We supply steering and control sets to a large maker of model cars and model aircraft, who reopens our price every year.
We need a standard-size digital servo: a small electric actuator that turns an arm to the angle that a radio receiver commands.

1. Volume is 20,000 a year. It is a middle-priced product. Our selling price will be pushed down yearly, so bought items should be catalogue types with more than one source wherever possible.
2. Stall torque is 2.07 N m (about 21 kg cm) at 6 V. The servo must survive short stalls with a 20 mm arm loaded from any side.
3. It must hold 2.6 kg on a 20 mm arm for a whole run.
4. Unloaded at 6 V, it turns at 458 degrees a second (60 degrees in 0.131 s).
5. Travel is 60 degrees each way for pulses of 900 to 2100 microseconds. Free play at the arm is at most 1 degree. If control is lost, the shaft must be stopped within 100 degrees of neutral.
6. The supply is 4.8 to 6.0 V from the receiver, through the usual three-way servo plug of 2.54 mm pitch. Input at stall is 28 W at 6 V.
7. It drops into the standard bay: an opening of 41 x 20.7 mm, with four fixings at 48 x 10 mm centres. The rubber mounts push in from the ends and need 4.5 mm seats with 2.5 mm mouths. The shaft stands 10.25 mm from the middle of the pattern, along its length.
8. Below the mounting plate there is 31 mm. The shaft may end at most 16 mm above the plate. The lead leaves below the plate at the shaft's end, and its outlet may stand 5 mm beyond the case.
9. Customers' existing arms must fit: 25 teeth, 5.9 mm across, held by an M3 screw.
10. Mass is at most 70 g.
11. Use is dry; water resistance is not needed. A hobbyist must be able to change the gears with a screwdriver.

The designer's answer:

**What the arm asks of the train**

At stall a 20 mm arm carries 2.07 / 0.020 = 103 N, from any side. The lasting load is 2.6 kg at 20 mm, or 0.51 N m, a quarter of stall. I size teeth for wear at that quarter and for strength at stall.

The opening allows a case of about 20 x 40 mm, so the motor stands upright at one end and the output at the other, with the gears above. I take a brushed coreless motor, 17 mm across and 20 long: 1.1 ohm, 2.55 mN m/A, 22,500 rpm free at 6 V. With 0.2 ohm in bridge, shunt and lead it draws 6 / 1.3 = 4.6 A at stall and gives 11.8 mN m. I assume that 0.66 of the torque gets through the train.

Torque then needs a ratio of at least 2.07 / (0.0118 x 0.66) = 266. Speed, with 7% lost to drag, allows at most 22,500 x 6 x 0.93 / 458 = 274. I choose 272, as 9:51, 12:48, 12:48 and 14:42.

Three stages would save a gear, but equal ones would be 6.5:1. At the last centre distance of 11.2 mm that wheel would be 19.4 mm at its pitch circle, in a cover 18.2 mm wide inside. Keeping the last stage at 3:1 leaves 9.5:1 for each of the others, and an 86-tooth wheel of module 0.3 is 25.8 mm across. Four stages it is.

**Folding four stages over a motor**

The train runs back and forth between two lines, 9.0 mm apart. A centre axle carries the first gear low and the third gear high. The second gear has to turn on the motor's own axis, above the motor pinion. A small bridge, moulded on the gear deck, arches over that pinion and holds a short axle. The second wheel is a cup, bored 7.0 mm, that drops over the bridge, so its teeth sit low beside the first pinion while its own pinion sits high. Overlapping wheels are at least 0.55 mm apart. Each stack has 0.2 mm of end play.

The last mesh carries 2.07 / 0.0084 = 246 N over 3.8 mm of shared face, at module 0.4; the others are module 0.3. Contact stress decides the steels. For steel on steel it is about 473 x sqrt(F / (b d) x (u + 1) / u), with F the tooth force, b the face, d the pinion's pitch diameter and u the ratio. At the lasting load this gives about 460, 650, 950 and 930 MPa from motor to output. Tempered 42CrMo4 lasts at 750, so it serves for the motor pinion and the first and second wheels. The third wheel, the output gear and the three axle pinions are case-hardened 16MnCr5, which lasts at about 1,500. At stall the last mesh bends its teeth hardest: with a form factor of about 3, 246 / (3.8 x 0.4) x 3 = 490 MPa, which that steel bears: its teeth take about 850 in lasting bending.

The small gears are turned and hobbed. A pinion and its wheel are cut apart, because a hob can't run out against a larger wheel. The pinion's teeth continue as a shortened stub, which is pressed into a broached hole of the same form. The teeth carry the torque, so the press is only 0.02 mm and hardly closes the bore. The output gear has wheel, spline, stop and sensor slot in one piece. At 20,000 a year it pays to injection-mould it in metal, then tap, harden and grind the journals.

**Holding the output shaft**

The tooth load of 246 / cos 20 = 262 N falls between two bearings 14.35 mm apart: about 137 N on the upper and 125 N on the lower. Plain bushes with a friction of 0.17 would lose 0.17 x (137 x 3 + 125 x 2.5) = 123 N mm. That takes stall from 2.11 to 1.99 N m, below the target, so I use ball bearings. The 5.9 mm spline has to pass through the upper one, hence a bore of 6 mm; it is a 6 x 13 x 3.5. The lower is 5 x 11 x 3. Both are open types.

The arm pulls about 4.2 mm above the upper bearing's middle and adds 103 x 18.5 / 14.35 = 133 N. That makes 270 N on the upper bearing. A link level with the top of the spline makes it 288 N, and a ball link 3 mm above the shaft's end 309 N. A 6 x 12 x 3 has a static rating of about 295 N and would have 315 N from that ball link. The 6 x 13 x 3.5 is rated at 345 N or more, depending on its maker, which a link reaches only 8 mm above the shaft's end. Its seat leaves 0.6 mm of roof round the shaft, so that the boss stands no higher under the arm.

A lug on the output gear meets two posts in the cover at 90 degrees each way, before the 220-degree potentiometer runs out. The upper bearing passes between the posts and cuts them back, so the lug reaches out to 8.2 mm; at 7.7 mm it would have only 2.6 mm² of contact. At stall it presses 2.07 / 0.0073 = 284 N on 3.8 mm², or 75 MPa.

**A case in four layers**

Bottom cover, gear deck and gear cover are moulded in PA6-GF30, with most walls 1.0 to 1.2 mm thick and drafted by half a degree or more. Each comes from a plain two-plate mould without slides. The layer round the motor is aluminium, because the winding turns 1.2² x 1.1 = 1.6 W to heat at the lasting load and 23 W at stall. It is a sawn extrusion with the motor pocket bored to 17.1 mm. An all-aluminium case would turn roughly 10 g of mouldings into 20 g and bring the servo to about 73 g, against a limit of 70.

The lugs belong to the gear cover, which also holds the upper bearing, so most of the arm's load goes straight from bearing to lugs. A sideways pull 12 mm above the plate gives 103 x 12 / 10 = 124 N, shared by two lugs. At the lug's root, 3.75 mm from the hole, that is 22 MPa.

The motor's pilot stands in a closed bore of 4.02 mm in the deck, which sets the first mesh. Two M1.6 screws hold the motor.

**Board and wires**

One board lies flat under the bay beside the motor, held up against ribs in the aluminium by a foam pad. It carries the controller, a MOSFET bridge and a shunt by which the controller limits current to 4.6 A. The potentiometer hangs under the deck and reads the output shaft itself through an acetal coupler. Its three wires are 28 mm long and the motor's two are 17 mm, so the board is soldered outside the case and the loops fold in. The flat lead leaves through a rubber grommet.

**Putting it together, and opening it**

One bush, the short axle, the lower bearing and the potentiometer go into the deck. The first gear slides under the bridge before the centre axle is pushed home. Then come the motor from below, the body, the output gear, and the second and third gears with grease. The cover, with its two bushes and the upper bearing, follows on tall lips that line it up before the centre axle enters its bush. Two top screws close the gears; board and bottom cover follow, with four long screws. Those four alone give access to the board. All six open the gear train. The four are 30 mm long, a stocked length: their heads sit 1.8 mm above the underside and their pilot holes are 7.2 mm deep. Screws of 25 mm would reach only 1.6 mm into the gear cover.

**Check against the brief**

- Stall torque: 2.11 N m calculated for 2.07. The margin is 2% and rests on the 0.66; to be tested.
- Stall with a 20 mm arm: to be tested. The upper bearing, rated at 345 N or more, has 270 N with the link level with the arm and 309 N with a ball link 3 mm above the shaft's end. A 15 mm arm pulled the worst way by such a ball link would give about 370 N, so I would not approve one for full stall.
- Lasting 2.6 kg: gears suit it; motor temperature to be tested. The firmware is still to be written, and must cut the current in a long stall.
- Speed: 461 degrees/s calculated for 458. The margin is under 1% and rests on the 7% for drag; to be tested.
- Travel: the mechanism allows 60 degrees each way; pulse response to be tested with the firmware.
- Stop: the lug meets its posts at 90 degrees, within the 100. That the nylon posts hold isn't shown: the 75 MPa is for stall alone, and the running rotor's blow comes on top. That blow is to be worked out before release, and repeated blows on the nylon posts to be tested.
- Free play: 0.4 degrees in the teeth, about 0.7 with play on the axles; to be tested.
- Input: met with the nominal motor, at 27.6 W in a stall. A limit of 4.8 A would let a low-resistance motor reach 28.8 W, slightly over, so it is set at 4.6 A, which still gives 2.1 N m. Only 4.53 to 4.66 A keeps both torque and input within the brief, so the limit's accuracy is to be checked on the board.
- Plug: met, three-way at 2.54 mm pitch. Working down to 4.8 V: to be tested with the board.
- Bay: met for the case, at 20.2 x 40.5 mm in an opening of 20.7 x 41, for the fixings, at 48 x 10 mm with 4.5 mm seats and 2.5 mm mouths, and for the shaft, 10.25 mm from their middle. The grommet stands out 3.5 mm of the 5 allowed, so that end goes in first, tilted; to be tried in a thick plate.
- Heights: met, 27.7 mm of 31 below the plate and 14.5 of 16 above, which leaves 1.5 for the rubber mounts to lift it.
- Arms: met, 25 teeth at 5.9 mm and M3.
- Mass: met, 63 g of 70.
- Gear change: met for the first, second, third and output gears, with six screws; missed for the motor pinion, which is pressed on and changes with its soldered motor. The motor's wires must get a plug at the board that bears the stall current and adds no more than 0.025 ohm, which already brings stall down to 2.07 N m; its room and cost are to be worked out.
- Sources: bearings, plug and screws are catalogue types; motor and potentiometer still need a second source.
- Price: not costed; to be worked out for 20,000 a year before release.

**Open points, not yet in the model below**

- Motor plug: release waits for it.
- Accuracy of the current limit: release waits for it, with the firmware.
- The rotor's blow on the stop posts: release waits for it.
- Price: release waits for it.

design.py (build123d, millimetres) builds the pieces and their assembly, and ends with product, the parts list, where each made piece names the folder of its shop programs. Its other words: bodies: what moves as one, the first standing still; joins: how the copies of a body hold; joints: a tree, each at 0 in the pose drawn; couples: gears, screws, belts and cables; cables: drawn only; order: each copy with the way it comes from, and how far; show: about six seconds of the product at work; yearly: how many are made in a year; spec: the ratings, loads, sizes and flows of such a product; drives: what moves each axis; tools: tool points with their payload. Part 1 of 2:

FILE: design.py
"""Standard-size digital servo: 21 kg cm, four metal spur stages, two ball bearings."""
import math
from collections import namedtuple

from build123d import *


# Case. Its four pieces, the label and the pad share one origin, the middle of the underside; the output is at +y.
CASE_W, CASE_L, CASE_H, CORNER_R = 20.2, 40.5, 36.5, 0.5
BODY_Z, DECK_Z, COVER_Z = 6.2, 18.7, 25.2  # the three seams
WALL, ROOF, DRAFT, SHOW_DRAFT = 1.0, 1.2, 0.5, 3
PLAY, LEAD_IN, EDGE_R, ROOT_R = 0.05, 0.3, 0.25, 0.4  # play a side at lips and pilots, chamfer of seats, moulded edges, inside corners

# Axes
OUTPUT_Y = CASE_L / 2 - 10
LAST_CENTRES, CENTRES = 11.2, 9.0
CENTRE_Y = OUTPUT_Y - LAST_CENTRES
MOTOR_Y = CENTRE_Y - CENTRES
TRAVEL = 60  # each way, for pulses of 900 to 2100 us; the output gear's stop meets its posts at 90

# Screws
Screw = namedtuple("Screw", "d length head_d head_h point")
CASE_SCREW, TOP_SCREW = Screw(2, 30, 3.8, 1.66, 1.6), Screw(1.7, 16, 3.2, 1.41, 1.36)  # thread-forming
POT_SCREW, MOTOR_SCREW, MOTOR_SCREW_PITCH = TOP_SCREW._replace(length=5), Screw(1.6, 4, 3.2, 1.3, 0), 0.35
CASE_SCREW_X, CASE_SCREW_Y = 7.9, 17.95
CASE_SCREW_HOLE, CASE_SCREW_PILOT, CASE_PILOT_DEPTH, CASE_PILOT_POINT, CORNER_BOSS_R = 2.2, 1.7, 6.4, 0.8, 2.0
TOP_SCREW_X, TOP_SCREW_Y, TOP_SCREW_Z, TOP_BOSS_R, TOP_RECESS_R = 8.2, 3.5, 35.4, 1.7, 1.8
SMALL_SCREW_HOLE, SMALL_SCREW_PILOT = 1.85, 1.35
CASE_SCREWS = [(sx * CASE_SCREW_X, sy * CASE_SCREW_Y) for sy in (-1, 1) for sx in (-1, 1)]
TOP_SCREWS = [(sx * TOP_SCREW_X, TOP_SCREW_Y) for sx in (-1, 1)]

# Gear cover
LUG_Z, LUG_T, LUG_L, LUG_R = 27.7, 2.5, 54.4, 1.8
LUG_PITCH_X, LUG_PITCH_Y, LUG_HOLE, LUG_SLOT = 10, 48, 4.5, 2.5  # standard servo bay, holes 48 x 10
LUG_RIB_W, LUG_RIB_L, LUG_RIB_H, LUG_MOUTH_R = 1.5, 4.8, 1.0, 0.4
SKIRT_STEP, SKIRT_Y = 0.1, 19.1  # the ends stand back under the lugs
SHOULDER_Z, SHOULDER_END_Z, SHOULDER_ARC_Y, SHOULDER_BEVEL = 34.5, 32.3, -4.0, 2.2
HUMP_R, DRUM_R, SLOPE_FOOT_Y, SLOPE_TOP_Y = 9.2, 9.45, -19.7, -14.6  # the round about the output swells past the straight sides
PANEL_W, PANEL_MARGIN, PANEL_DEPTH, PANEL_R = 14.0, 1.0, 0.25, 0.5  # the panel ends beside the case screws, whose holes come near the slope
FRAME_W, FRAME_L, FRAME_Y, FRAME_H, FRAME_R, FRAME_RIM, FRAME_DEPTH = 17.2, 12.6, -7.5, 0.8, 0.7, 0.8, 0.5
AXLE_PAD_D, AXLE_PAD_H = 4.8, 0.4
BOSS_D, BOSS_Z, BOSS_STEP_D, BOSS_STEP_Z, SHAFT_HOLE = 15.2, 37.8, 13.4, 38.1, 6.3
BOSS_RIBS, BOSS_RIB_W, BOSS_RIB_R, BOSS_RIB_H = 6, 0.9, 8.7, 0.5
RIDGE_W, RIDGE_T, RIDGE_Y, RIDGE_H, RIB_END_R = 17.6, 1.0, 18.5, 0.3, 0.35
POST_X, POST_L, POST_GAP, POST_CORE_D = 5.1, 4.25, 0.4, 1.6  # each stop post bears 284 N at stall on 3.8 mm2
BUSH_BOSS_D, BUSH_RIB_T, TOP_PAD_D, TOP_PAD_Z = 5.6, 0.8, 5.6, 34.7  # bosses and ribs under the roof
SEAT_BOSS_D, SEAT_RELIEF_H = 15, 0.15

# Gear deck, inside
MOTOR_FACE_Z, FLOOR_Z, DECK_WALL, TOP_THREAD_Z, WELL_GAP = 21.1, 22.7, 1.2, 23.8, 0.3
LIP_T, LIP_H, LIP_LEAD, SIDE_LIP_L, SIDE_LIP_Y, END_LIP_L = 0.9, 0.8, 5, 8, 11.6, 11
GUIDE_H, GUIDE_LEAD = 3.4, 0.5  # the lips at the motor end clock the cover 0.7 before the centre axle enters its bush
BRIDGE_D, BRIDGE_DRAFT, BRIDGE_ROOF_Z, BRIDGE_LEG_Y, BRIDGE_LEG_H, BRIDGE_BOSS_D = 6.3, 2, 25.1, 0.9, 5.9, 3.95
HOUSING_D, POT_BOSS_D, LEDGE_T, LEDGE_RIB_T, MOTOR_GAP = 13.6, 3.2, 1.0, 1.2, 0.15
TAB_T, TAB_H, TAB_PLAY, SIDE_TAB_L, END_TAB_L, SIDE_TAB_YS, END_TAB_X = 0.8, 1.0, 0.15, 2.4, 1.4, (-0.2, 13.8), 4.8

# Middle body, inside
BODY_WALL, POCKET_D, EXTRUDED_POCKET_D, POCKET_WALL, PROFILE_R = 1.1, 17.1, 16.5, 1.2, 0.4
PORT_D, PORT_WALL, PORT_SLIT = 2.4, 1.0, 1.6
BOARD_RIB_X, BOARD_RIB_T, BOARD_RIB_YS = 7.6, 1.2, (3.5, 10)  # ribs in the body and the bottom cover, between which the board lies

# Bottom cover
BEVEL_H, BEVEL_IN, RELIEF, RELIEF_H, RELIEF_R = 2.9, 1.2, 5.0, 1.8, 2.2
BOTTOM_T, MOTOR_WELL_D, MOTOR_WELL_DEPTH = 1.1, 12.6, 0.3

# Gears, 20 degree involute
Gear = namedtuple("Gear", "module teeth shift tip_d face backlash")  # backlash: its teeth are this much thin, most where the output feels it least
PRESSURE_ANGLE = 20
MOTOR_PINION, FIRST_WHEEL = Gear(0.3, 9, 0.45, 3.5, 2.1, 0.015), Gear(0.3, 51, -0.45, 15.6, 1.0, 0.06)
FIRST_PINION, SECOND_WHEEL = Gear(0.3, 12, 0.4, 4.4, 2.6, 0.015), Gear(0.3, 48, -0.4, 14.75, 1.5, 0.04)
SECOND_PINION, THIRD_WHEEL = Gear(0.3, 12, 0.4, 4.4, 3.4, 0.015), Gear(0.3, 48, -0.4, 14.75, 2.2, 0.025)
THIRD_PINION, OUTPUT_WHEEL = Gear(0.4, 14, 0.3, 6.6, 4.4, 0.015), Gear(0.4, 42, -0.3, 17.35, 4.0, 0.02)
STAGES = [(MOTOR_PINION, FIRST_WHEEL), (FIRST_PINION, SECOND_WHEEL), (SECOND_PINION, THIRD_WHEEL), (THIRD_PINION, OUTPUT_WHEEL)]
STAGE_RATIOS = [wheel.teeth / pinion.teeth for pinion, wheel in STAGES]  # 272:1 in all
Stub = namedtuple("Stub", "d pilot")  # a pinion's shortened teeth, which are pressed into the broached hole of its wheel
SMALL_STUB, LARGE_STUB = Stub(4.0, 3.4), Stub(6.0, 5.3)
STUB_PRESS, STUB_PROUD, BREAK = 0.02, 0.1, 0.1  # a light press, which keeps the wheel on and leaves the pinion's bore open; the teeth carry the torque
END_PLAY, FLOAT = 0.2, 0.05  # the play of each stack between deck and cover, and the part of it that is drawn at each thrust face
WHEEL_GAP = 0.6  # between wheels that overlap; with all end play taken up, 0.3 or more is left at every pair
CUP_D, CUP_BORE, CUP_H, CUP_TOP_T = 8.8, 7.0, 5.9, 1.4

# Axles and bushes. The axles stand snug in bushes and bridge; only the gears have play.
AXLE_D, AXLE_PLAY, AXLE_PRESS = 2.0, 0.2, 0.02
GEAR_BORE = AXLE_D + 0.02  # too small to grind, it stays as reamed
SMALL_PINION_BORE = AXLE_D + 0.03  # the thin stubs of the first and second pinions close a little in their wheels
BUSH_D, BUSH_L, LONG_BUSH_L, BUSH_SEAT_D, BUSH_PROUD = 3.53, 1.8, 2.4, 3.5, 0.1  # the long one takes the third gear's 210 N at stall, with 65 MPa on brass and 30 on nylon
DECK_BUSH_Z, COVER_SEAT_Z, SHORT_AXLE_Z = MOTOR_FACE_Z + BUSH_PROUD, 36.0, 26.0
COVER_BUSHES = [(CENTRE_Y, LONG_BUSH_L), (MOTOR_Y, BUSH_L)]
CENTRE_AXLE_L, SHORT_AXLE_L = (round(COVER_SEAT_Z - AXLE_PLAY - foot, 2) for foot in (DECK_BUSH_Z, SHORT_AXLE_Z))

# Heights of the train. The third pinion stands on the end of the first.
FIRST_PINION_Z = DECK_BUSH_Z + BUSH_L + FLOAT
FIRST_WHEEL_Z = FIRST_PINION_Z + STUB_PROUD
SECOND_WHEEL_Z = FIRST_WHEEL_Z + FIRST_WHEEL.face + WHEEL_GAP
SECOND_PINION_Z = SECOND_WHEEL_Z + CUP_H - CUP_TOP_T - STUB_PROUD
BRIDGE_TOP_Z = SECOND_PINION_Z - FLOAT
THIRD_WHEEL_Z = FIRST_WHEEL_Z + FIRST_WHEEL.face + FIRST_PINION.face + FLOAT + THIRD_PINION.face
THIRD_PINION_TOP_Z = THIRD_WHEEL_Z + THIRD_WHEEL.face + STUB_PROUD
OUTPUT_Z = THIRD_WHEEL_Z - WHEEL_GAP - OUTPUT_WHEEL.face

# Output bearings. They straddle the last mesh, 14.35 apart. At stall the upper one takes 137 N and the lower 125 N;
# a 20 mm arm that pulls the worst way makes that 270 and 155 N, against static ratings of 345 and 282 N.
Bearing = namedtuple("Bearing", "bore outside width")
UPPER_BEARING, LOWER_BEARING, RING_T, RING_GAP = Bearing(6, 13, 3.5), Bearing(5, 11, 3), 0.7, 0.15  # 686 and 685, both open
UPPER_BEARING_Z, LOWER_BEARING_Z, SEAT_PRESS, SEAT_SHOULDER = 33.8, FLOOR_Z - LOWER_BEARING.width, 0.05, 0.8

# Output gear
SPLINE_TEETH, SPLINE_D, SPLINE_ROOT_D, SPLINE_LAND, SPLINE_L, SPLINE_TOP_Z = 25, 5.9, 5.3, 0.14, 4.7, 42.2  # 25T servo spline, parallel
SPLINE_NOSE_D, SPLINE_NOSE_H = 4.9, 0.6
ARM_SCREW_D, ARM_SCREW_PITCH, ARM_THREAD_DEPTH, ARM_HOLE_DEPTH, ARM_SINK_D = 3.0, 0.5, 5.0, 6.5, 3.6  # M3
COLLAR_D, NECK_D, RELIEF_W, RELIEF_DEPTH = 7.0, 6.0, 0.8, 0.05  # the journals are ground to js5, a light push, with a relief at each shoulder
DISH_D, DISH_DEPTH, CORE_D, CORE_L = 12.6, 2.0, 2.2, 9  # hollows that keep the walls even
STOP_R, STOP_W = 8.2, 2.0
KEY_L, KEY_W, KEY_H, KEY_PRESS, KEY_SLIDE = 3.9, 2.6, 2.4, 0.04, 0.1  # the slot squeezes the coupler onto the potentiometer's blade
COUPLER_Z = LOWER_BEARING_Z + BREAK
# Heights on the gear, from the underside of its wheel
OUTPUT_FOOT, OUTPUT_NECK, OUTPUT_H = (z - OUTPUT_Z for z in (COUPLER_Z, FLOOR_Z, SPLINE_TOP_Z))
COLLAR_H = UPPER_BEARING_Z + FLOAT - END_PLAY - OUTPUT_Z
STOP_H = UPPER_BEARING_Z - POST_GAP - OUTPUT_Z

# Motor
MOTOR_D, MOTOR_L, MOTOR_CAP_D, MOTOR_CAP_H, MOTOR_PILOT_D, MOTOR_PILOT_H = 17, 20, 12, 2.5, 4.0, 1.2
MOTOR_SHAFT_D, MOTOR_SHAFT_L, MOTOR_SCREW_PCD, MOTOR_THREAD_DEPTH = 1.5, 3.6, 10, 3.0
MOTOR_END_T, MOTOR_CAN_T, MOTOR_AIR_GAP, MOTOR_PINION_BORE = 3.5, 1.0, 0.3, 1.45
MOTOR_TAG_X, MOTOR_TAG_Y, MOTOR_TAG_W, MOTOR_TAG_L, TAG_T = 2.5, 6.6, 1.2, 1.7, 0.3
MOTOR_SCREWS = [(sx * MOTOR_SCREW_PCD / 2, MOTOR_Y) for sx in (-1, 1)]
PILOT_BORE = MOTOR_PILOT_D + 0.02  # closed all round, it sets the first mesh, which may close by 0.09

# Potentiometer
POT_D, POT_H, POT_PILOT_D, POT_PILOT_H, POT_EAR_T, POT_EAR_W, POT_EAR_X, POT_EAR_Y = 10, 4.0, 4.4, 0.7, 0.5, 3.2, 6.1, -4.0
POT_SHAFT_D, POT_BLADE_W, POT_BLADE_T, POT_TAG_X, POT_TAG_PITCH, POT_TAG_L, POT_TAG_W = 3.0, 2.0, 1.0, 3.4, 2.2, 1.5, 0.9
POT_SCREWS = [(sx * POT_EAR_X, OUTPUT_Y + POT_EAR_Y) for sx in (-1, 1)]

# Board and its solder holes, pad, grommet and plug
BOARD_T, BOARD_FRONT_Y, BOARD_WING_X, BOARD_PLAY, BOARD_R = 1.0, -1.2, 8.8, 0.15, 0.5
BOARD_Z = BODY_Z - BOARD_T
LEAD_PADS = [(k * 1.6, 16.3) for k in (-1, 0, 1)]  # signal, plus, ground
POT_PADS = [(4.6, 11.6 + k * 2.0) for k in (-1, 0, 1)]  # ground, wiper, 3.3 V
MOTOR_PADS = [(sx * 0.85, 4.3) for sx in (-1, 1)]
PAD_W, PAD_L, PAD_Y, PAD_T, PAD_R = 9, 6, 11.7, 3.2, 1  # squeezed 28% under the controller, it holds the board up against the body's ribs
GROMMET_W, GROMMET_FLANGE, GROMMET_FLANGE_T, GROMMET_NOSE_L, GROMMET_NOSE_TAPER = 6.2, 0.8, 0.9, 3.5, 12
PLUG_W, PLUG_T, PLUG_L, PLUG_PITCH, PLUG_MOUTH, PLUG_PIN = 7.9, 2.7, 14.5, 2.54, 1.7, 1.0  # JR servo plug
MOTOR_WIRE_D, MOTOR_LOOP_X, MOTOR_LOOP_R = 0.9, 6.7, 2.85
POT_WIRE_D, POT_LOOP_X, POT_LOOP_Y, POT_LOOP_R, POT_LOOP_PITCH = 0.7, 5.6, 2.2, 2.5, 0.9

# Lead and label
WIRE_D, LEAD_Z = 1.4, 4.5
FOLD_Y, FOLD_TOP, FOLD_FOOT_X = 52, (5.0, 6.0), -2.5
RETURN_Y, PLUG_X, PLUG_Y, PLUG_FAN = 36, -16, 8, 10
NOTCH_H, GROMMET_SQUEEZE = 2 * (BODY_Z - LEAD_Z), 0.4  # the case squeezes the grommet's rubber by a sixth, onto the lead
LABEL_T, LABEL_GAP = 0.2, 0.1

UP = (Align.CENTER, Align.CENTER, Align.MIN)
DOWN = (Align.CENTER, Align.CENTER, Align.MAX)
OUTPUT_AXIS, MOTOR_AXIS = (Axis((0, y, 0), (0, 0, 1)) for y in (OUTPUT_Y, MOTOR_Y))


def level(z):
    return Plane.XY.offset(z)


def polar(r, angle):
    return r * math.cos(angle), r * math.sin(angle)


def lean(height, angle=DRAFT):
    return height * math.tan(math.radians(angle))


def drill_point(d):
    return lean(d / 2, 90 - 118 / 2)


def drafted(sketch, height, angle=DRAFT):
    """Prisms on a level sketch, up or down, whose sides lean in by the draft."""
    prisms = []
    for face in sketch.faces():
        prism = Solid.extrude(face, (0, 0, height))
        sides = [side for side in prism.faces() if abs(side.normal_at().Z) < 0.5]
        prisms.append(prism.draft(sides, Plane(face.center(), z_dir=(0, 0, height)), angle))
    return prisms


def blended(sketch, height, angle=SHOW_DRAFT):
    """Drafted pads on a level sketch, with rounded top edges."""
    return [pad.fillet(EDGE_R, pad.edges().group_by(Axis.Z)[-1]) for pad in drafted(sketch, height, angle)]


def is_corner(edges, vertex):
    """Whether the two edges that meet at vertex make an angle."""
    ways = [edge.tangent_at(end) for edge in edges for end in (0, 1) if (edge.position_at(end) - vertex.center()).length < 1e-4]
    return len(ways) == 2 and abs(ways[0].dot(ways[1])) < 0.999


# Sketches that several pieces share

def discs(z, places, d):
    with BuildSketch(level(z)) as circles:
        with Locations(*places):
            Circle(d / 2)
    return circles.sketch


def half_section(points, y=0.0):
    """A section of (radius, z) points, to be revolved about the upright axis at y."""
    with BuildSketch(Plane((0, y, 0), x_dir=(1, 0, 0), z_dir=(0, -1, 0))) as section:
        Polygon(*points, align=None)
    return section.sketch


def bars(z, ends, width):
    """Round-ended bars, each between two places."""
    with BuildSketch(level(z)) as slots:
        for start, end in ends:
            SlotCenterPoint((Vector(start) + Vector(end)) / 2, end, width)
    return slots.sketch


def bearing_seat(bearing, mouth, up, hole_d, through):
    """Section of a moulded seat: lead-in, bore, a shoulder for the outer ring alone, and the hole beyond. It deepens up (1) or down (-1) from its mouth."""
    r, depth = (bearing.outside - SEAT_PRESS) / 2, bearing.width + FLOAT * (up > 0)
    seat = [(0, 0), (r + LEAD_IN, 0), (r, LEAD_IN), (r, depth), (r - SEAT_SHOULDER, depth), (r - SEAT_SHOULDER, depth + SEAT_RELIEF_H),
            (hole_d / 2, depth + SEAT_RELIEF_H), (hole_d / 2, through), (0, through)]
    return half_section([(radius, mouth + up * z) for radius, z in seat[::up]], y=OUTPUT_Y)


def tapped_hole(top, d, pitch, thread, depth, sink_d):
    """Section of a blind, countersunk thread, from its mouth down."""
    core = d - pitch
    return [(0, top), (sink_d / 2, top), (d / 2, top - (sink_d - d) / 2), (d / 2, top - thread), (core / 2, top - thread), (core / 2, top - depth), (0, top - depth - drill_point(core))]


def case_outline(z, inset=0.0):
    with BuildSketch(level(z)) as outline:
        RectangleRounded(CASE_W - 2 * inset, CASE_L - 2 * inset, CORNER_R)
    return outline.sketch


def corner_bosses(z, grow=0.0):
    """The bosses of the case screws, run out into the corners."""
    r = CORNER_BOSS_R + grow
    with BuildSketch(level(z)) as bosses:
        with GridLocations(CASE_W, CASE_L, 2, 2):
            RectangleRounded(CASE_W - 2 * (CASE_SCREW_X - r), CASE_L - 2 * (CASE_SCREW_Y - r), r)
    return bosses.sketch


def side_bosses(z, r):
    """The bosses of the top screws, run out into the side walls."""
    with BuildSketch(level(z)) as bosses:
        with GridLocations(2 * (TOP_SCREW_X + WALL), 0, 2, 1):
            with Locations((0, TOP_SCREW_Y)):
                SlotCenterToCenter(2 * WALL, 2 * r)
    return bosses.sketch


def tab_outlines(z, into_wall=0.0, grow=0.0):
    """The eight tabs that locate a moulding in the middle body; with into_wall, the ribs that carry them."""
    reach = BODY_WALL + TAB_PLAY + (TAB_T - into_wall) / 2
    with BuildSketch(level(z)) as tabs:
        with Locations(*[(sx * (CASE_W / 2 - reach), y) for sx in (-1, 1) for y in SIDE_TAB_YS]):
            Rectangle(TAB_T + into_wall + 2 * grow, SIDE_TAB_L + 2 * grow)
        with GridLocations(2 * END_TAB_X, CASE_L - 2 * reach, 2, 2):
            Rectangle(END_TAB_L + 2 * grow, TAB_T + into_wall + 2 * grow)
    return tabs.sketch


def board_ribs(z):
    with BuildSketch(level(z)) as ribs:
        with Locations(*[(sx * CASE_W / 2, y) for sx in (-1, 1) for y in BOARD_RIB_YS]):
            SlotOverall(CASE_W - 2 * BOARD_RIB_X, BOARD_RIB_T)
    return ribs.sketch


def label_outline(z, gap=0.0):
    with BuildSketch(level(z)) as outline:
        with Locations((0, FRAME_Y)):
            RectangleRounded(FRAME_W - 2 * (FRAME_RIM + gap), FRAME_L - 2 * (FRAME_RIM + gap), PANEL_R)
    return outline.sketch


# Gear cover

def shoulder_side(drop=0.0):
    """The cover from the side, up to its shoulder; with drop, up to the ceiling under it."""
    end, top, low = CASE_L / 2, SHOULDER_Z - drop, SHOULDER_END_Z - drop
    with BuildSketch(Plane.YZ) as side:
        with BuildLine():
            Polyline((-end, low), (-end, COVER_Z), (end, COVER_Z), (end, top - SHOULDER_BEVEL), (end - SHOULDER_BEVEL, top), (SHOULDER_ARC_Y, top))
            TangentArc((SHOULDER_ARC_Y, top), (-end, low), tangent=(-1, 0))
        make_face()
    return side.sketch


def slope_plane(drop=0.0):
    """The sloped end of the cover; its y runs uphill."""
    run, rise = SLOPE_TOP_Y - SLOPE_FOOT_Y, CASE_H - SHOULDER_END_Z
    return Plane((0, SLOPE_FOOT_Y + run / 2, SHOULDER_END_Z + rise / 2 - drop), x_dir=(1, 0, 0), z_dir=(0, -rise, run))


def hump(inset=0.0):
    """The raised top of the cover: round about the output, sloped at the motor end. With inset, the room under it."""
    height = CASE_H - inset - (LUG_Z + LUG_T)
    r = HUMP_R - inset + lean(height, SHOW_DRAFT)
    with BuildPart() as raised:
        with BuildSketch(level(LUG_Z + LUG_T)):
            with BuildLine():
                Polyline((-r, OUTPUT_Y), (-r, -CASE_L), (r, -CASE_L), (r, OUTPUT_Y))
                ThreePointArc((r, OUTPUT_Y), (0, OUTPUT_Y + r), (-r, OUTPUT_Y))
            make_face()
        extrude(amount=height, dir=(0, 0, 1), taper=SHOW_DRAFT)
        split(bisect_by=slope_plane().offset(-inset), keep=Keep.BOTTOM)
        if not inset:
            fillet([edge for edge in raised.edges() if edge.center().Z > SHOULDER_END_Z and (edge.center().Y < 0 or edge.center().Z > SHOULDER_Z)], EDGE_R)
        split(bisect_by=level(SHOULDER_END_Z - EDGE_R - inset), keep=Keep.TOP)
    return raised.part


def shoulder():
    """The walls of the cover as a solid block, its corners and top edges rounded."""
    with BuildPart() as block:
        extrude(shoulder_side(), CASE_W, both=True)
        with BuildSketch(level(COVER_Z)):
            Rectangle(CASE_W, LUG_L)
        extrude(amount=CASE_H - COVER_Z, taper=DRAFT, mode=Mode.INTERSECT)
        fillet([edge for edge in block.edges() if edge.center().Z > COVER_Z + PLAY and max(abs(edge.center().X), abs(edge.center().Y)) > HUMP_R], EDGE_R)
    return block.part


def lugs():
    """Both lugs as one plate, flush with the side walls, with their slotted holes."""
    with BuildPart() as plate:
        with BuildSketch(level(LUG_Z)):
            RectangleRounded(CASE_W - 2 * lean(LUG_Z - COVER_Z), LUG_L, LUG_R)
        extrude(amount=LUG_T, taper=DRAFT)
        with BuildSketch(level(LUG_Z)):
            with GridLocations(LUG_PITCH_X, LUG_PITCH_Y, 2, 2):
                Circle(LUG_HOLE / 2)
            with GridLocations(LUG_PITCH_X, LUG_L, 2, 2):
                Rectangle(LUG_SLOT, LUG_L - LUG_PITCH_Y)
        extrude(amount=LUG_T, mode=Mode.SUBTRACT)
        upright = [edge for edge in plate.edges() if abs(edge.tangent_at().Z) > 0.5]
        fillet([edge for edge in upright if abs(abs(abs(edge.center().X) - LUG_PITCH_X / 2) - LUG_SLOT / 2) < PLAY], LUG_MOUTH_R)
        fillet(plate.edges().group_by(Axis.Z)[-1], EDGE_R)
    return plate.part


def cover_room():
    """What the gears turn in: the inside of the cover, with its bosses and stop posts"""
    ceiling, post_z = CASE_H - ROOF, OUTPUT_Z + OUTPUT_WHEEL.face + POST_GAP
    with BuildPart() as room:
        extrude(shoulder_side(ROOF), CASE_W, both=True)
        add(hump(ROOF))
        # Under the round top the room is wider, for the sweep of the output gear's stop
        drum_z = SHOULDER_END_Z - ROOF
        drum_r = DRUM_R - WALL + lean(ceiling - drum_z, SHOW_DRAFT)
        add(drafted(discs(drum_z, [(0, OUTPUT_Y)], 2 * drum_r), ceiling - drum_z, SHOW_DRAFT))
        add(drafted(case_outline(COVER_Z, WALL), CASE_H - COVER_Z), mode=Mode.INTERSECT)
        add(drafted(corner_bosses(ceiling, lean(ceiling - COVER_Z)), COVER_Z - ceiling), mode=Mode.SUBTRACT)
        add(drafted(side_bosses(ceiling, TOP_BOSS_R + lean(ceiling - COVER_Z)), COVER_Z - ceiling), mode=Mode.SUBTRACT)
        extrude(discs(TOP_PAD_Z, TOP_SCREWS, TOP_PAD_D), ROOF, mode=Mode.SUBTRACT)
        extrude(discs(UPPER_BEARING_Z, [(0, OUTPUT_Y)], SEAT_BOSS_D), ceiling - UPPER_BEARING_Z, mode=Mode.SUBTRACT)
        # Bosses of the bushes; the centre one is ribbed to its neighbours and to the walls
        for y, length in COVER_BUSHES:
            extrude(discs(COVER_SEAT_Z - length + BUSH_PROUD, [(0, y)], BUSH_BOSS_D), length, mode=Mode.SUBTRACT)
        with BuildSketch(level(COVER_SEAT_Z - BUSH_L + BUSH_PROUD)):
            with Locations((0, CENTRE_Y)):
                Rectangle(CASE_W, BUSH_RIB_T)
                Rectangle(BUSH_RIB_T, 2 * CENTRES)
        extrude(amount=BUSH_L, mode=Mode.SUBTRACT)
        # Stop posts, between which the upper bearing passes to its seat
        with BuildSketch(level(ceiling), mode=Mode.PRIVATE) as posts:
            with Locations(*[(sx * (POST_X + CASE_W / 2) / 2, OUTPUT_Y - (STOP_W + POST_L) / 2) for sx in (-1, 1)]):
                Rectangle(CASE_W / 2 - POST_X, POST_L)
            with Locations((0, OUTPUT_Y)):
                Circle(UPPER_BEARING.outside / 2 + PLAY, mode=Mode.SUBTRACT)
            with Locations(*[(sx * (POST_X + HUMP_R) / 2, OUTPUT_Y - (STOP_W + POST_L + POST_CORE_D) / 2) for sx in (-1, 1)]):
                Circle(POST_CORE_D / 2, mode=Mode.SUBTRACT)
        add(drafted(posts.sketch, post_z - ceiling), mode=Mode.SUBTRACT)
    return room.part


def make_gear_cover():
    with BuildPart() as cover:
        # Side walls and lugs
        add(shoulder())
        with Locations(*[(0, sy * (SKIRT_Y + WALL), COVER_Z) for sy in (-1, 1)]):
            Box(2 * CASE_W, 2 * WALL, LUG_Z - COVER_Z, align=UP, mode=Mode.SUBTRACT)
        extrude(case_outline(COVER_Z, SKIRT_STEP), LUG_Z - COVER_Z)
        add(lugs())
        with BuildSketch(level(LUG_Z + LUG_T), mode=Mode.PRIVATE) as rib:
            RectangleRounded(LUG_RIB_W, CASE_L + 2 * LUG_RIB_L, 2 * EDGE_R)
        add(blended(rib.sketch, LUG_RIB_H))
        # Raised top, with the panel in its slope and the ridge at the cable end
        add(hump())
        drum_h = CASE_H - SHOULDER_END_Z + EDGE_R
        add(blended(discs(CASE_H - drum_h, [(0, OUTPUT_Y)], 2 * (DRUM_R + lean(drum_h, SHOW_DRAFT))), drum_h))
        with BuildSketch(slope_plane(PANEL_DEPTH)):
            RectangleRounded(PANEL_W, math.hypot(SLOPE_TOP_Y - SLOPE_FOOT_Y, CASE_H - SHOULDER_END_Z) - 2 * PANEL_MARGIN, PANEL_R)
        extrude(amount=2 * PANEL_DEPTH, dir=(0, 0, 1), mode=Mode.SUBTRACT)
        with BuildSketch(level(SHOULDER_Z - ROOF), mode=Mode.PRIVATE) as ridge:
            with Locations((0, RIDGE_Y)):
                RectangleRounded(RIDGE_W, RIDGE_T, RIB_END_R)
        add(blended(ridge.sketch, ROOF + RIDGE_H, DRAFT))
        # Shaft boss, its ribs, and the pad over the centre axle
        with BuildSketch(level(CASE_H), mode=Mode.PRIVATE) as ribs:
            with Locations((0, OUTPUT_Y)):
                with PolarLocations(BOSS_RIB_R, BOSS_RIBS, start_angle=90):
                    RectangleRounded(BOSS_RIB_R / 2, BOSS_RIB_W, RIB_END_R, align=(Align.MAX, Align.CENTER))
        add(blended(ribs.sketch, BOSS_RIB_H))
        for d, z in ((BOSS_D, BOSS_Z), (BOSS_STEP_D, BOSS_STEP_Z)):
            add(blended(discs(CASE_H, [(0, OUTPUT_Y)], d), z - CASE_H))
        add(blended(discs(CASE_H, [(0, CENTRE_Y)], AXLE_PAD_D), AXLE_PAD_H))
        # Label frame
        with BuildSketch(level(CASE_H), mode=Mode.PRIVATE) as frame:
            with Locations((0, FRAME_Y)):
                RectangleRounded(FRAME_W, FRAME_L, FRAME_R)
        add(blended(frame.sketch, FRAME_H))
        extrude(label_outline(CASE_H + FRAME_H - FRAME_DEPTH), FRAME_DEPTH, mode=Mode.SUBTRACT)
        # Seats of the top screws
        extrude(discs(SHOULDER_Z, TOP_SCREWS, 2 * TOP_BOSS_R), TOP_SCREW_Z - SHOULDER_Z)
        extrude(discs(TOP_SCREW_Z, TOP_SCREWS, 2 * TOP_RECESS_R), CASE_H - TOP_SCREW_Z, mode=Mode.SUBTRACT)
        # Room, bearing seat, bush seats and screw holes
        add(cover_room(), mode=Mode.SUBTRACT)
        revolve(bearing_seat(UPPER_BEARING, UPPER_BEARING_Z, 1, SHAFT_HOLE, BOSS_STEP_Z - UPPER_BEARING_Z), OUTPUT_AXIS, mode=Mode.SUBTRACT)
        for y, length in COVER_BUSHES:
            extrude(discs(COVER_SEAT_Z, [(0, y)], BUSH_SEAT_D), -length, mode=Mode.SUBTRACT)
            add(drafted(discs(COVER_SEAT_Z - length + BUSH_PROUD, [(0, y)], BUSH_SEAT_D + LEAD_IN), LEAD_IN, 30), mode=Mode.SUBTRACT)
        extrude(discs(COVER_Z, CASE_SCREWS, CASE_SCREW_PILOT), CASE_PILOT_DEPTH, mode=Mode.SUBTRACT)
        add(drafted(discs(COVER_Z + CASE_PILOT_DEPTH, CASE_SCREWS, CASE_SCREW_PILOT), CASE_PILOT_POINT, 30), mode=Mode.SUBTRACT)
        extrude(discs(TOP_SCREW_Z, TOP_SCREWS, SMALL_SCREW_HOLE), COVER_Z - TOP_SCREW_Z, taper=-DRAFT, mode=Mode.SUBTRACT)
        add(drafted(discs(COVER_Z, CASE_SCREWS, CASE_SCREW_PILOT + LEAD_IN), LEAD_IN, 30), mode=Mode.SUBTRACT)
    return cover.part


# Gear deck

def motor_room(z):
    return discs(z, [(0, MOTOR_Y)], MOTOR_D + 2 * MOTOR_GAP)


def deck_room():
    """The hollow under the deck, with the screw bosses, the ribs of the tabs, the lower bearing's housing and the ledge under the centre bush"""
    depth = MOTOR_FACE_Z - DECK_Z
    with BuildPart() as room:
        add(drafted(case_outline(DECK_Z, DECK_WALL), depth))
        fillet(room.edges().group_by(Axis.Z)[-1], ROOT_R)
        add(drafted(corner_bosses(MOTOR_FACE_Z, lean(depth)), -depth), mode=Mode.SUBTRACT)
        add(drafted(side_bosses(MOTOR_FACE_Z, TOP_BOSS_R + lean(depth)), -depth), mode=Mode.SUBTRACT)
        add(drafted(tab_outlines(MOTOR_FACE_Z, WALL / 2, lean(depth)), -depth), mode=Mode.SUBTRACT)
        # The bosses of the potentiometer's screws tie the housing to both walls
        add(drafted(discs(MOTOR_FACE_Z, [(0, OUTPUT_Y)], HOUSING_D), -depth), mode=Mode.SUBTRACT)
        add(drafted(bars(MOTOR_FACE_Z, zip(POT_SCREWS, TOP_SCREWS), POT_BOSS_D), -depth), mode=Mode.SUBTRACT)
        with BuildSketch(level(MOTOR_FACE_Z)):
            add(discs(0, [(0, CENTRE_Y)], BUSH_BOSS_D))
            add(bars(0, [((0, CENTRE_Y), (0, OUTPUT_Y))], LEDGE_RIB_T))
            add(motor_room(0), mode=Mode.SUBTRACT)
        extrude(amount=-LEDGE_T, mode=Mode.SUBTRACT)
    return room.part


def gear_well():
    """The hollow in the top of the deck, down to the gear floor"""
    rim = WALL + PLAY + LIP_T
    with BuildPart() as well:
        with BuildSketch(level(FLOOR_Z)):
            Rectangle(CASE_W - 2 * rim, CASE_L - 2 * rim)
            add(corner_bosses(0), mode=Mode.SUBTRACT)
        extrude(amount=COVER_Z - FLOOR_Z)
        # The bosses of the top screws, cut back beside the first wheel
        with BuildSketch(level(FLOOR_Z)):
            add(side_bosses(0, TOP_BOSS_R))
            add(discs(0, [(0, CENTRE_Y)], FIRST_WHEEL.tip_d + 2 * WELL_GAP), mode=Mode.SUBTRACT)
        extrude(amount=TOP_THREAD_Z - FLOOR_Z, mode=Mode.SUBTRACT)
    return well.part


def lip_outlines(end):
    """The three lips that locate one end of the cover: -1 at the motor, 1 at the output."""
    inset = WALL + PLAY + LIP_T / 2
    with BuildSketch(level(COVER_Z)) as lips:
        with Locations(*[(sx * (CASE_W / 2 - inset), end * SIDE_LIP_Y) for sx in (-1, 1)]):
            Rectangle(LIP_T, SIDE_LIP_L)
        with Locations((0, end * (CASE_L / 2 - inset))):
            Rectangle(END_LIP_L, LIP_T)
    return lips.sketch


def guide_lips():
    """The tall lips at the motor end, each with a lead-in on its outer edge."""
    with BuildPart() as guides:
        add(drafted(lip_outlines(-1), GUIDE_H))
        tops = guides.edges().group_by(Axis.Z)[-1]
        across = tops.sort_by(Axis.X)
        chamfer([across[0], across[-1], tops.sort_by(Axis.Y)[0]], GUIDE_LEAD)
    return guides.part


def pilot_bore():
    """The seat of the motor's pilot through the floor, and the room of its pinion above."""
    r = PILOT_BORE / 2
    section = [(0, MOTOR_FACE_Z), (r + BREAK, MOTOR_FACE_Z), (r, MOTOR_FACE_Z + BREAK), (r, FLOOR_Z), (r - lean(BRIDGE_ROOF_Z - FLOOR_Z), BRIDGE_ROOF_Z), (0, BRIDGE_ROOF_Z)]
    with BuildPart() as bore:
        revolve(half_section(section, y=MOTOR_Y), MOTOR_AXIS)
    return bore.part


def bridge():
    """A half tube behind the motor pinion, open to the first wheel, which carries the boss of the short axle"""
    with BuildPart() as part:
        add(drafted(discs(FLOOR_Z, [(0, MOTOR_Y)], BRIDGE_D), BRIDGE_LEG_H, BRIDGE_DRAFT))
        split(bisect_by=Plane((0, MOTOR_Y + BRIDGE_LEG_Y, FLOOR_Z), z_dir=(0, 1, lean(1, 2 * DRAFT))), keep=Keep.BOTTOM)
        add(drafted(discs(BRIDGE_ROOF_Z, [(0, MOTOR_Y)], BRIDGE_BOSS_D), BRIDGE_TOP_Z - BRIDGE_ROOF_Z))
        extrude(discs(SHORT_AXLE_Z, [(0, MOTOR_Y)], AXLE_D - AXLE_PRESS), BRIDGE_TOP_Z - SHORT_AXLE_Z, mode=Mode.SUBTRACT)
        add(drafted(discs(BRIDGE_TOP_Z, [(0, MOTOR_Y)], AXLE_D - AXLE_PRESS + LEAD_IN), -LEAD_IN, 30), mode=Mode.SUBTRACT)
    return part.part


def make_gear_deck():
    bush_mouth = DECK_BUSH_Z + BUSH_L - BUSH_PROUD
    with BuildPart() as deck:
        add(drafted(case_outline(DECK_Z), COVER_Z - DECK_Z))
        # Underside, with the tabs that enter the middle body
        add(deck_room(), mode=Mode.SUBTRACT)
        add(drafted(tab_outlines(DECK_Z), -TAB_H, LIP_LEAD))
        # Gear floor, the lips that locate the cover, and the bridge over the motor pinion
        add(gear_well(), mode=Mode.SUBTRACT)
        add(drafted(lip_outlines(1), LIP_H, LIP_LEAD))
        add(guide_lips())
        add(bridge())
        add(pilot_bore(), mode=Mode.SUBTRACT)
        # Seat of the centre bush, which stands on the ledge and is open toward the motor's face
        extrude(discs(FLOOR_Z, [(0, CENTRE_Y)], BUSH_BOSS_D), bush_mouth - FLOOR_Z, taper=SHOW_DRAFT)
        extrude(discs(DECK_BUSH_Z, [(0, CENTRE_Y)], BUSH_SEAT_D), BUSH_L, mode=Mode.SUBTRACT)
        add(drafted(discs(bush_mouth, [(0, CENTRE_Y)], BUSH_SEAT_D + LEAD_IN), -LEAD_IN, 30), mode=Mode.SUBTRACT)
        with BuildSketch(level(MOTOR_FACE_Z)):
            add(motor_room(0))
            add(discs(0, [(0, CENTRE_Y)], BUSH_SEAT_D), mode=Mode.INTERSECT)
        extrude(amount=DECK_BUSH_Z - MOTOR_FACE_Z, mode=Mode.SUBTRACT)
        # Seat of the lower bearing, and of the potentiometer's pilot under it
        revolve(bearing_seat(LOWER_BEARING, FLOOR_Z, -1, POT_PILOT_D + 2 * PLAY, FLOOR_Z - DECK_Z), OUTPUT_AXIS, mode=Mode.SUBTRACT)
        # Screw holes
        extrude(discs(DECK_Z, POT_SCREWS, SMALL_SCREW_PILOT), FLOOR_Z - DECK_Z, mode=Mode.SUBTRACT)
        extrude(discs(DECK_Z, CASE_SCREWS, CASE_SCREW_HOLE), COVER_Z - DECK_Z, mode=Mode.SUBTRACT)
        extrude(discs(MOTOR_FACE_Z, MOTOR_SCREWS, SMALL_SCREW_HOLE), FLOOR_Z - MOTOR_FACE_Z, mode=Mode.SUBTRACT)
        extrude(discs(TOP_THREAD_Z, TOP_SCREWS, SMALL_SCREW_HOLE), COVER_Z - TOP_THREAD_Z, mode=Mode.SUBTRACT)
        extrude(discs(DECK_Z, TOP_SCREWS, SMALL_SCREW_PILOT), TOP_THREAD_Z - DECK_Z, mode=Mode.SUBTRACT)
    return deck.part


# Middle body

def body_section():
    """The extruded profile: motor pocket, bay for the electrics, and screw channels."""
    rear = CASE_SCREWS[2:]
    with BuildSketch() as bay:
        with Locations((0, MOTOR_Y)):
            Rectangle(CASE_W - 2 * BODY_WALL, CASE_L / 2 - BODY_WALL - MOTOR_Y, align=(Align.CENTER, Align.MIN))
            Circle(POCKET_D / 2 + POCKET_WALL, mode=Mode.SUBTRACT)
        add(board_ribs(0), mode=Mode.SUBTRACT)
        with Locations(*rear):
            Circle(PORT_D / 2 + PORT_WALL, mode=Mode.SUBTRACT)
            Circle(PORT_D / 2)
        for x, y in rear:
            with Locations(Location((x, y), 270 - math.copysign(45, x))):
                Rectangle(PORT_D + PORT_WALL, PORT_SLIT, align=(Align.MIN, Align.CENTER))
        with Locations((0, MOTOR_Y)):
            Circle(EXTRUDED_POCKET_D / 2)
        with Locations((0, -CASE_SCREW_Y)):
            SlotCenterToCenter(2 * CASE_SCREW_X, PORT_D)
        fillet([corner for corner in bay.vertices() if is_corner(bay.edges(), corner)], PROFILE_R)
    with BuildSketch(level(BODY_Z)) as section:
        add(case_outline(0))
        add(bay.sketch, mode=Mode.SUBTRACT)
    return section.sketch


def make_middle_body():
    with BuildPart() as body:
        extrude(body_section(), DECK_Z - BODY_Z, dir=(0, 0, 1))
        extrude(discs(BODY_Z, [(0, MOTOR_Y)], POCKET_D), DECK_Z - BODY_Z, mode=Mode.SUBTRACT)
        add(drafted(discs(DECK_Z, [(0, MOTOR_Y)], POCKET_D + 2 * LEAD_IN), -2 * LEAD_IN, 45), mode=Mode.SUBTRACT)
    return body.part


# Bottom cover

def relief_outlines(z, grow=0.0):
    """The four corners that are set back for the screw heads."""
    with BuildSketch(level(z)) as corners:
        with GridLocations(CASE_W, CASE_L, 2, 2):
            RectangleRounded(2 * (RELIEF + grow), 2 * (RELIEF + grow), RELIEF_R + grow)
    return corners.sketch


def bottom_room():
    """The inside of the bottom cover, with its bosses and the ledges under the board"""
    depth = BODY_Z - BOTTOM_T
    with BuildPart() as room:
        loft([case_outline(BOTTOM_T, WALL + BEVEL_IN * (1 - BOTTOM_T / BEVEL_H) + PLAY), case_outline(BEVEL_H, WALL + PLAY), case_outline(BODY_Z, WALL)], ruled=True)
        fillet(room.edges().group_by(Axis.Z)[0], ROOT_R)
        add(drafted(relief_outlines(BOTTOM_T, WALL), RELIEF_H + WALL - BOTTOM_T, SHOW_DRAFT), mode=Mode.SUBTRACT)
        add(drafted(corner_bosses(BOTTOM_T, lean(depth)), depth), mode=Mode.SUBTRACT)
        add(drafted(tab_outlines(BOTTOM_T, WALL / 2, lean(depth)), depth), mode=Mode.SUBTRACT)
        add(drafted(board_ribs(BOTTOM_T), BOARD_Z - BOARD_PLAY - BOTTOM_T), mode=Mode.SUBTRACT)
    return room.part


def grommet_notch():
    with BuildSketch(level(BODY_Z)) as notch:
        with Locations((0, CASE_L / 2)):
            Rectangle(GROMMET_W + 2 * lean(NOTCH_H), 4 * WALL)
    return drafted(notch.sketch, -NOTCH_H)


def make_bottom_cover():
    with BuildPart() as bottom:
        loft([case_outline(0, BEVEL_IN), case_outline(BEVEL_H, lean(BODY_Z - BEVEL_H, 2 * DRAFT)), case_outline(BODY_Z)], ruled=True)
        add(drafted(relief_outlines(0), RELIEF_H, SHOW_DRAFT), mode=Mode.SUBTRACT)
        # Room, the well under the motor's cap, tabs, screw holes and the grommet's notch
        add(bottom_room(), mode=Mode.SUBTRACT)
        extrude(discs(BOTTOM_T, [(0, MOTOR_Y)], MOTOR_WELL_D), -MOTOR_WELL_DEPTH, mode=Mode.SUBTRACT)
        add(drafted(tab_outlines(BODY_Z), TAB_H, LIP_LEAD))
        extrude(discs(RELIEF_H, CASE_SCREWS, CASE_SCREW_HOLE), BODY_Z - RELIEF_H, mode=Mode.SUBTRACT)
        add(grommet_notch(), mode=Mode.SUBTRACT)
    return bottom.part


# Gears. Each stands on z = 0, the output gear with the underside of its wheel, and has a tooth on +x.

def half_tooth(gear, r):
    """Half the angle that a tooth takes up at radius r."""
    angle, pitch_r = math.radians(PRESSURE_ANGLE), gear.module * gear.teeth / 2
    roll = math.acos(min(pitch_r * math.cos(angle) / r, 1))
    thick = gear.module * (math.pi / 2 + 2 * gear.shift * math.tan(angle)) - gear.backlash
    return thick / (2 * pitch_r) + math.tan(angle) - angle - math.tan(roll) + roll


def toothed_outline(gear):
    """Involute teeth with round roots, a little longer than their blank."""
    pitch_r, step = gear.module * gear.teeth / 2, 2 * math.pi / gear.teeth
    root_r, tip_r = pitch_r - gear.module * (1.25 - gear.shift), gear.tip_d / 2 + 0.01
    foot_r = max(pitch_r * math.cos(math.radians(PRESSURE_ANGLE)), root_r + gear.module / 4)
    radii = (foot_r, (foot_r + tip_r) / 2, tip_r)
    with BuildSketch() as outline:
        with BuildLine():
            arcs = []
            for k in range(gear.teeth):
                rising = [polar(r, k * step - half_tooth(gear, r)) for r in radii]
                falling = [polar(r, k * step + half_tooth(gear, r)) for r in radii[::-1]]
                tip = [rising[-1], polar(tip_r, k * step), falling[0]]
                root = [falling[-1], polar(root_r, (k + 0.5) * step), polar(foot_r, (k + 1) * step - half_tooth(gear, foot_r))]
                arcs += [Edge.make_three_point_arc(*points) for points in (rising, tip, falling, root)]
            add(arcs)
        make_face()
    return outline.sketch


def stub_hole(pinion, stub):
    """Corners of the broach that cuts a wheel's hole for the stub of its pinion."""
    inner, outer = stub.pilot / 2, (stub.d - STUB_PRESS) / 2
    flank = [(r, half_tooth(pinion, r)) for r in (inner, (inner + outer) / 2, outer)]
    tooth = [(r, -half) for r, half in flank] + [(outer, 0)] + flank[::-1] + [(inner, math.pi / pinion.teeth)]
    return [polar(r, 2 * math.pi * k / pinion.teeth + turn) for k in range(pinion.teeth) for r, turn in tooth]


def bored(outside, bore, mouth=BREAK):
    """A turned section: an outside contour from z = 0 up, closed by a bore with chamfered mouths."""
    top, r = outside[-1][1], bore / 2
    return outside + [(r + mouth, top), (r, top - mouth), (r, mouth), (r + mouth, 0)]


def chamfered(d, length, chamfer=BREAK):
    return [(d / 2 - chamfer, 0), (d / 2, chamfer), (d / 2, length - chamfer), (d / 2 - chamfer, length)]


def pinion_contour(pinion, stub, wheel_t):
    """The outside of a pinion's blank, from the end of its stub up."""
    seat, r = STUB_PROUD + wheel_t, pinion.tip_d / 2
    top = seat + pinion.face
    return [(stub.d / 2 - BREAK, 0), (stub.d / 2, BREAK), (stub.d / 2, seat), (r, seat), (r, top - BREAK), (r - BREAK, top)]


FIRST_PINION_CONTOUR = pinion_contour(FIRST_PINION, SMALL_STUB, FIRST_WHEEL.face)
SECOND_PINION_CONTOUR = pinion_contour(SECOND_PINION, SMALL_STUB, CUP_TOP_T)
THIRD_PINION_CONTOUR = pinion_contour(THIRD_PINION, LARGE_STUB, THIRD_WHEEL.face)
FIRST_WHEEL_CONTOUR = [(FIRST_WHEEL.tip_d / 2, 0)] + chamfered(FIRST_WHEEL.tip_d, FIRST_WHEEL.face)[2:]
CUP_CONTOUR = chamfered(SECOND_WHEEL.tip_d, SECOND_WHEEL.face) + [(CUP_D / 2, SECOND_WHEEL.face), (CUP_D / 2, CUP_H - LEAD_IN), (CUP_D / 2 - LEAD_IN, CUP_H)]


def hobbed(gear, section):
    """A turned blank with the gear's teeth cut along it."""
    with BuildPart() as part:
        revolve(half_section(section), Axis.Z)
        extrude(toothed_outline(gear), max(z for _, z in section), dir=(0, 0, 1), mode=Mode.INTERSECT)
    return part.part


def broached_wheel(wheel, section, pinion, stub):
    with BuildPart() as part:
        add(hobbed(wheel, section))
        with BuildSketch():
            Polygon(*stub_hole(pinion, stub), align=None)
        extrude(amount=max(z for _, z in section), mode=Mode.SUBTRACT)
    return part.part


def make_motor_pinion():
    return hobbed(MOTOR_PINION, bored(chamfered(MOTOR_PINION.tip_d, MOTOR_PINION.face), MOTOR_PINION_BORE))


def make_first_pinion():
    return hobbed(FIRST_PINION, bored(FIRST_PINION_CONTOUR, SMALL_PINION_BORE, LEAD_IN))


def make_second_pinion():
    return hobbed(SECOND_PINION, bored(SECOND_PINION_CONTOUR, SMALL_PINION_BORE, LEAD_IN))


def make_third_pinion():
    return hobbed(THIRD_PINION, bored(THIRD_PINION_CONTOUR, GEAR_BORE, LEAD_IN))


def make_first_wheel():
    r, top = SMALL_STUB.pilot / 2, FIRST_WHEEL.face
    return broached_wheel(FIRST_WHEEL, FIRST_WHEEL_CONTOUR + [(r + BREAK, top), (r, top - BREAK), (r, 0)], FIRST_PINION, SMALL_STUB)


def make_second_wheel():
    r, roof = SMALL_STUB.pilot / 2, CUP_H - CUP_TOP_T
    inside = [(r + BREAK, CUP_H), (r, CUP_H - BREAK), (r, roof), (CUP_BORE / 2, roof), (CUP_BORE / 2, BREAK), (CUP_BORE / 2 + BREAK, 0)]
    return broached_wheel(SECOND_WHEEL, CUP_CONTOUR + inside, SECOND_PINION, SMALL_STUB)


def make_third_wheel():
    return broached_wheel(THIRD_WHEEL, bored(chamfered(THIRD_WHEEL.tip_d, THIRD_WHEEL.face), LARGE_STUB.pilot), THIRD_PINION, LARGE_STUB)


def spline():
    """The 25 parallel teeth that take the arm, with their nose."""
    step, land = 2 * math.pi / SPLINE_TEETH, SPLINE_LAND / SPLINE_D
    tooth = [(SPLINE_ROOT_D, land - step / 2), (SPLINE_D, -land), (SPLINE_D, land), (SPLINE_ROOT_D, step / 2 - land)]
    with BuildPart() as teeth:
        with BuildSketch(level(OUTPUT_H - SPLINE_L)):
            Polygon(*[polar(d / 2, k * step + turn) for k in range(SPLINE_TEETH) for d, turn in tooth], align=None)
        extrude(amount=SPLINE_L)
        revolve(half_section([(SPLINE_NOSE_D / 2, OUTPUT_H), (SPLINE_D / 2, OUTPUT_H - SPLINE_NOSE_H), (SPLINE_D / 2, OUTPUT_H)]), Axis.Z, mode=Mode.SUBTRACT)
    return teeth.part


def key_outline(z, grow=0.0):
    with BuildSketch(level(z)) as outline:
        SlotOverall(KEY_L + grow, KEY_W + grow)
    return outline.sketch


def journal(bearing, shoulder, end, stock=0.0):
    """A bearing's journal from its shoulder to its lead-in. Ground, it has a relief; moulded, it has stock, which carries the draft."""
    r, out = bearing.bore / 2, math.copysign(1, end - shoulder)
    if stock:
        return [(r + 1.5 * stock, shoulder), (r + stock, end - out * LEAD_IN)]
    return [(r - RELIEF_DEPTH, shoulder), (r - RELIEF_DEPTH, shoulder + out * (RELIEF_W - LEAD_IN)), (r, shoulder + out * RELIEF_W), (r, end - out * LEAD_IN)]

def output_gear(stock=0.0):
    """Wheel, shaft, spline and stop in one piece."""
    face, foot = OUTPUT_WHEEL.face, OUTPUT_H - SPLINE_L
    neck, collar = NECK_D / 2 + lean(DISH_DEPTH - OUTPUT_NECK), COLLAR_D / 2 + lean(COLLAR_H - face, 2 * DRAFT)
    shaft = [(0, OUTPUT_FOOT), (LOWER_BEARING.bore / 2 - 2 * BREAK, OUTPUT_FOOT), *journal(LOWER_BEARING, OUTPUT_NECK, OUTPUT_FOOT, stock)[::-1], (NECK_D / 2, OUTPUT_NECK),
             (neck, DISH_DEPTH - ROOT_R), (neck + ROOT_R, DISH_DEPTH), (collar + LEAD_IN, face), (collar, face + LEAD_IN), (COLLAR_D / 2, COLLAR_H),
             *journal(UPPER_BEARING, COLLAR_H, foot, stock), (SPLINE_D / 2 + 0.01, foot), (0, foot)]
    with BuildPart() as gear:
        add(hobbed(OUTPUT_WHEEL, [(0, 0), (OUTPUT_WHEEL.tip_d / 2, 0), *chamfered(OUTPUT_WHEEL.tip_d, face)[2:], (0, face)]))
        add(drafted(discs(0, [(0, 0)], DISH_D), DISH_DEPTH, SHOW_DRAFT), mode=Mode.SUBTRACT)
        revolve(half_section(shaft), Axis.Z)
        add(spline())
        with BuildSketch(level(face)):
            RectangleRounded(STOP_R, STOP_W, EDGE_R, align=(Align.MIN, Align.CENTER))
        extrude(amount=STOP_H - face, taper=DRAFT)
        extrude(key_outline(OUTPUT_FOOT), KEY_H, mode=Mode.SUBTRACT)
        add(drafted(discs(OUTPUT_FOOT + KEY_H, [(0, 0)], CORE_D), CORE_L), mode=Mode.SUBTRACT)
    return gear.part


def make_output_gear():
    with BuildPart() as gear:
        add(output_gear())
        revolve(half_section(tapped_hole(OUTPUT_H, ARM_SCREW_D, ARM_SCREW_PITCH, ARM_THREAD_DEPTH, ARM_HOLE_DEPTH, ARM_SINK_D)), Axis.Z, mode=Mode.SUBTRACT)
    return gear.part


def mesh_turn(wheel, wheel_turn, pinion, toward):
    """The turn at which a pinion meshes with a wheel; it lies from the wheel in the direction toward."""
    return toward + 180 + 180 / pinion.teeth + (toward - wheel_turn) * wheel.teeth / pinion.teeth


# Small pieces

def axle(length):
    with BuildPart() as pin:
        Cylinder(AXLE_D / 2, length, align=UP)
        chamfer(pin.edges().filter_by(GeomType.CIRCLE), LEAD_IN)
    return pin.part


def make_centre_axle():
    return axle(CENTRE_AXLE_L)


def make_short_axle():
    return axle(SHORT_AXLE_L)


def bush(length):
    """The axle enters at z = 0."""
    r = AXLE_D / 2
    with BuildPart() as part:
        revolve(half_section(chamfered(BUSH_D, length) + [(r + BREAK, length), (r, length - BREAK), (r, LEAD_IN), (r + LEAD_IN, 0)]), Axis.Z)
    return part.part


def make_axle_bush():
    return bush(BUSH_L)


def make_long_bush():
    return bush(LONG_BUSH_L)


def make_sensor_coupler():
    with BuildPart() as coupler:
        extrude(key_outline(0, KEY_PRESS), KEY_H)
        chamfer(coupler.edges().group_by(Axis.Z)[-1], 2 * BREAK)
        Box(POT_BLADE_W + 2 * KEY_SLIDE, POT_BLADE_T, KEY_H, align=UP, mode=Mode.SUBTRACT)
        chamfer(coupler.faces().sort_by(Axis.Z)[0].inner_wires()[0].edges(), 2 * BREAK)
    return coupler.part


def make_grommet():
    """Its origin is on the lead, at the outside of the wall."""
    wide = GROMMET_W + 2 * GROMMET_FLANGE
    with BuildPart() as grommet:
        with BuildSketch():
            nose = wide / 2 - lean(GROMMET_NOSE_L, GROMMET_NOSE_TAPER)
            side = [(nose, GROMMET_NOSE_L), (wide / 2, 0), (GROMMET_W / 2, 0), (GROMMET_W / 2, -WALL - PLAY), (wide / 2, -WALL - PLAY), (wide / 2, -WALL - GROMMET_FLANGE_T)]
            Polygon(*side[::-1], *[(-x, y) for x, y in side], align=None)
        extrude(amount=(NOTCH_H + GROMMET_SQUEEZE) / 2, both=True)
        fillet(grommet.edges().group_by(Axis.Y)[-1], 2 * EDGE_R)
        with BuildSketch(Plane.XZ):
            SlotOverall(3 * WIRE_D, WIRE_D)
        extrude(amount=GROMMET_NOSE_L, both=True, mode=Mode.SUBTRACT)
    return grommet.part


def board_outline():
    """Wings between the side tabs locate the board; its rear corners clear the screw bosses."""
    side, rear = (size / 2 - BODY_WALL - TAB_PLAY - TAB_T - BOARD_PLAY for size in (CASE_W, CASE_L))
    wing = (SIDE_TAB_YS[0] + SIDE_TAB_L / 2 + BOARD_PLAY, SIDE_TAB_YS[1] - SIDE_TAB_L / 2 - BOARD_PLAY)
    cut_x, cut_y = CASE_SCREW_X - CORNER_BOSS_R - BOARD_PLAY, CASE_SCREW_Y - CORNER_BOSS_R - BOARD_PLAY
    half = [(side, BOARD_FRONT_Y), (side, wing[0] - BOARD_PLAY), (BOARD_WING_X, wing[0] + BOARD_WING_X - side), (BOARD_WING_X, wing[1] - BOARD_WING_X + side), (side, wing[1] + BOARD_PLAY),
            (side, cut_y), (cut_x, cut_y), (cut_x, rear)]
    with BuildSketch() as outline:
        Polygon(*half, *[(-x, y) for x, y in half[::-1]], align=None)
        fillet(outline.vertices(), BOARD_R)
    return outline.sketch


def make_control_board():
    with BuildPart() as board:
        extrude(board_outline(), BOARD_T)
    return board.part


def make_insulating_pad():
    with BuildPart() as pad:
        with BuildSketch():
            RectangleRounded(PAD_W, PAD_L, PAD_R)
        extrude(amount=PAD_T)
    return pad.part


def make_label():
    with BuildPart() as label:
        extrude(label_outline(0, LABEL_GAP), LABEL_T)
    return label.part


# Bought parts

def pan_screw(screw):
    """A cross-recessed pan head screw."""
    r, head_r, high = screw.d / 2, screw.head_d / 2, screw.head_h
    tip_r, tip_h = (0.2 * r, screw.point) if screw.point else (0.75 * r, 0.25 * r)
    with BuildPart() as part:
        with BuildSketch(Plane.XZ):
            with BuildLine():
                Polyline((0.6 * head_r, high), (0, high), (0, -screw.length), (tip_r, -screw.length), (r, tip_h - screw.length), (r, 0), (head_r, 0), (head_r, 0.45 * high))
                TangentArc((head_r, 0.45 * high), (0.6 * head_r, high), tangent=(0, 1))
            make_face()
        revolve(axis=Axis.Z)
        for plane in (Plane.XZ, Plane.YZ):
            with BuildSketch(plane):
                Polygon((-0.58 * head_r, high), (-0.3 * r, 0.25 * high), (0.3 * r, 0.25 * high), (0.58 * head_r, high), align=None)
            extrude(amount=0.28 * r, both=True, mode=Mode.SUBTRACT)
    return part.part


def bearing_ring(bore, outside, width):
    with BuildPart() as ring:
        revolve(half_section(bored(chamfered(outside, width), bore)), Axis.Z)
    return ring.part


def inner_ring(bearing):
    return bearing_ring(bearing.bore, bearing.bore + 2 * RING_T, bearing.width)


def outer_ring(bearing):
    return bearing_ring(bearing.bore + 2 * (RING_T + RING_GAP), bearing.outside, bearing.width)
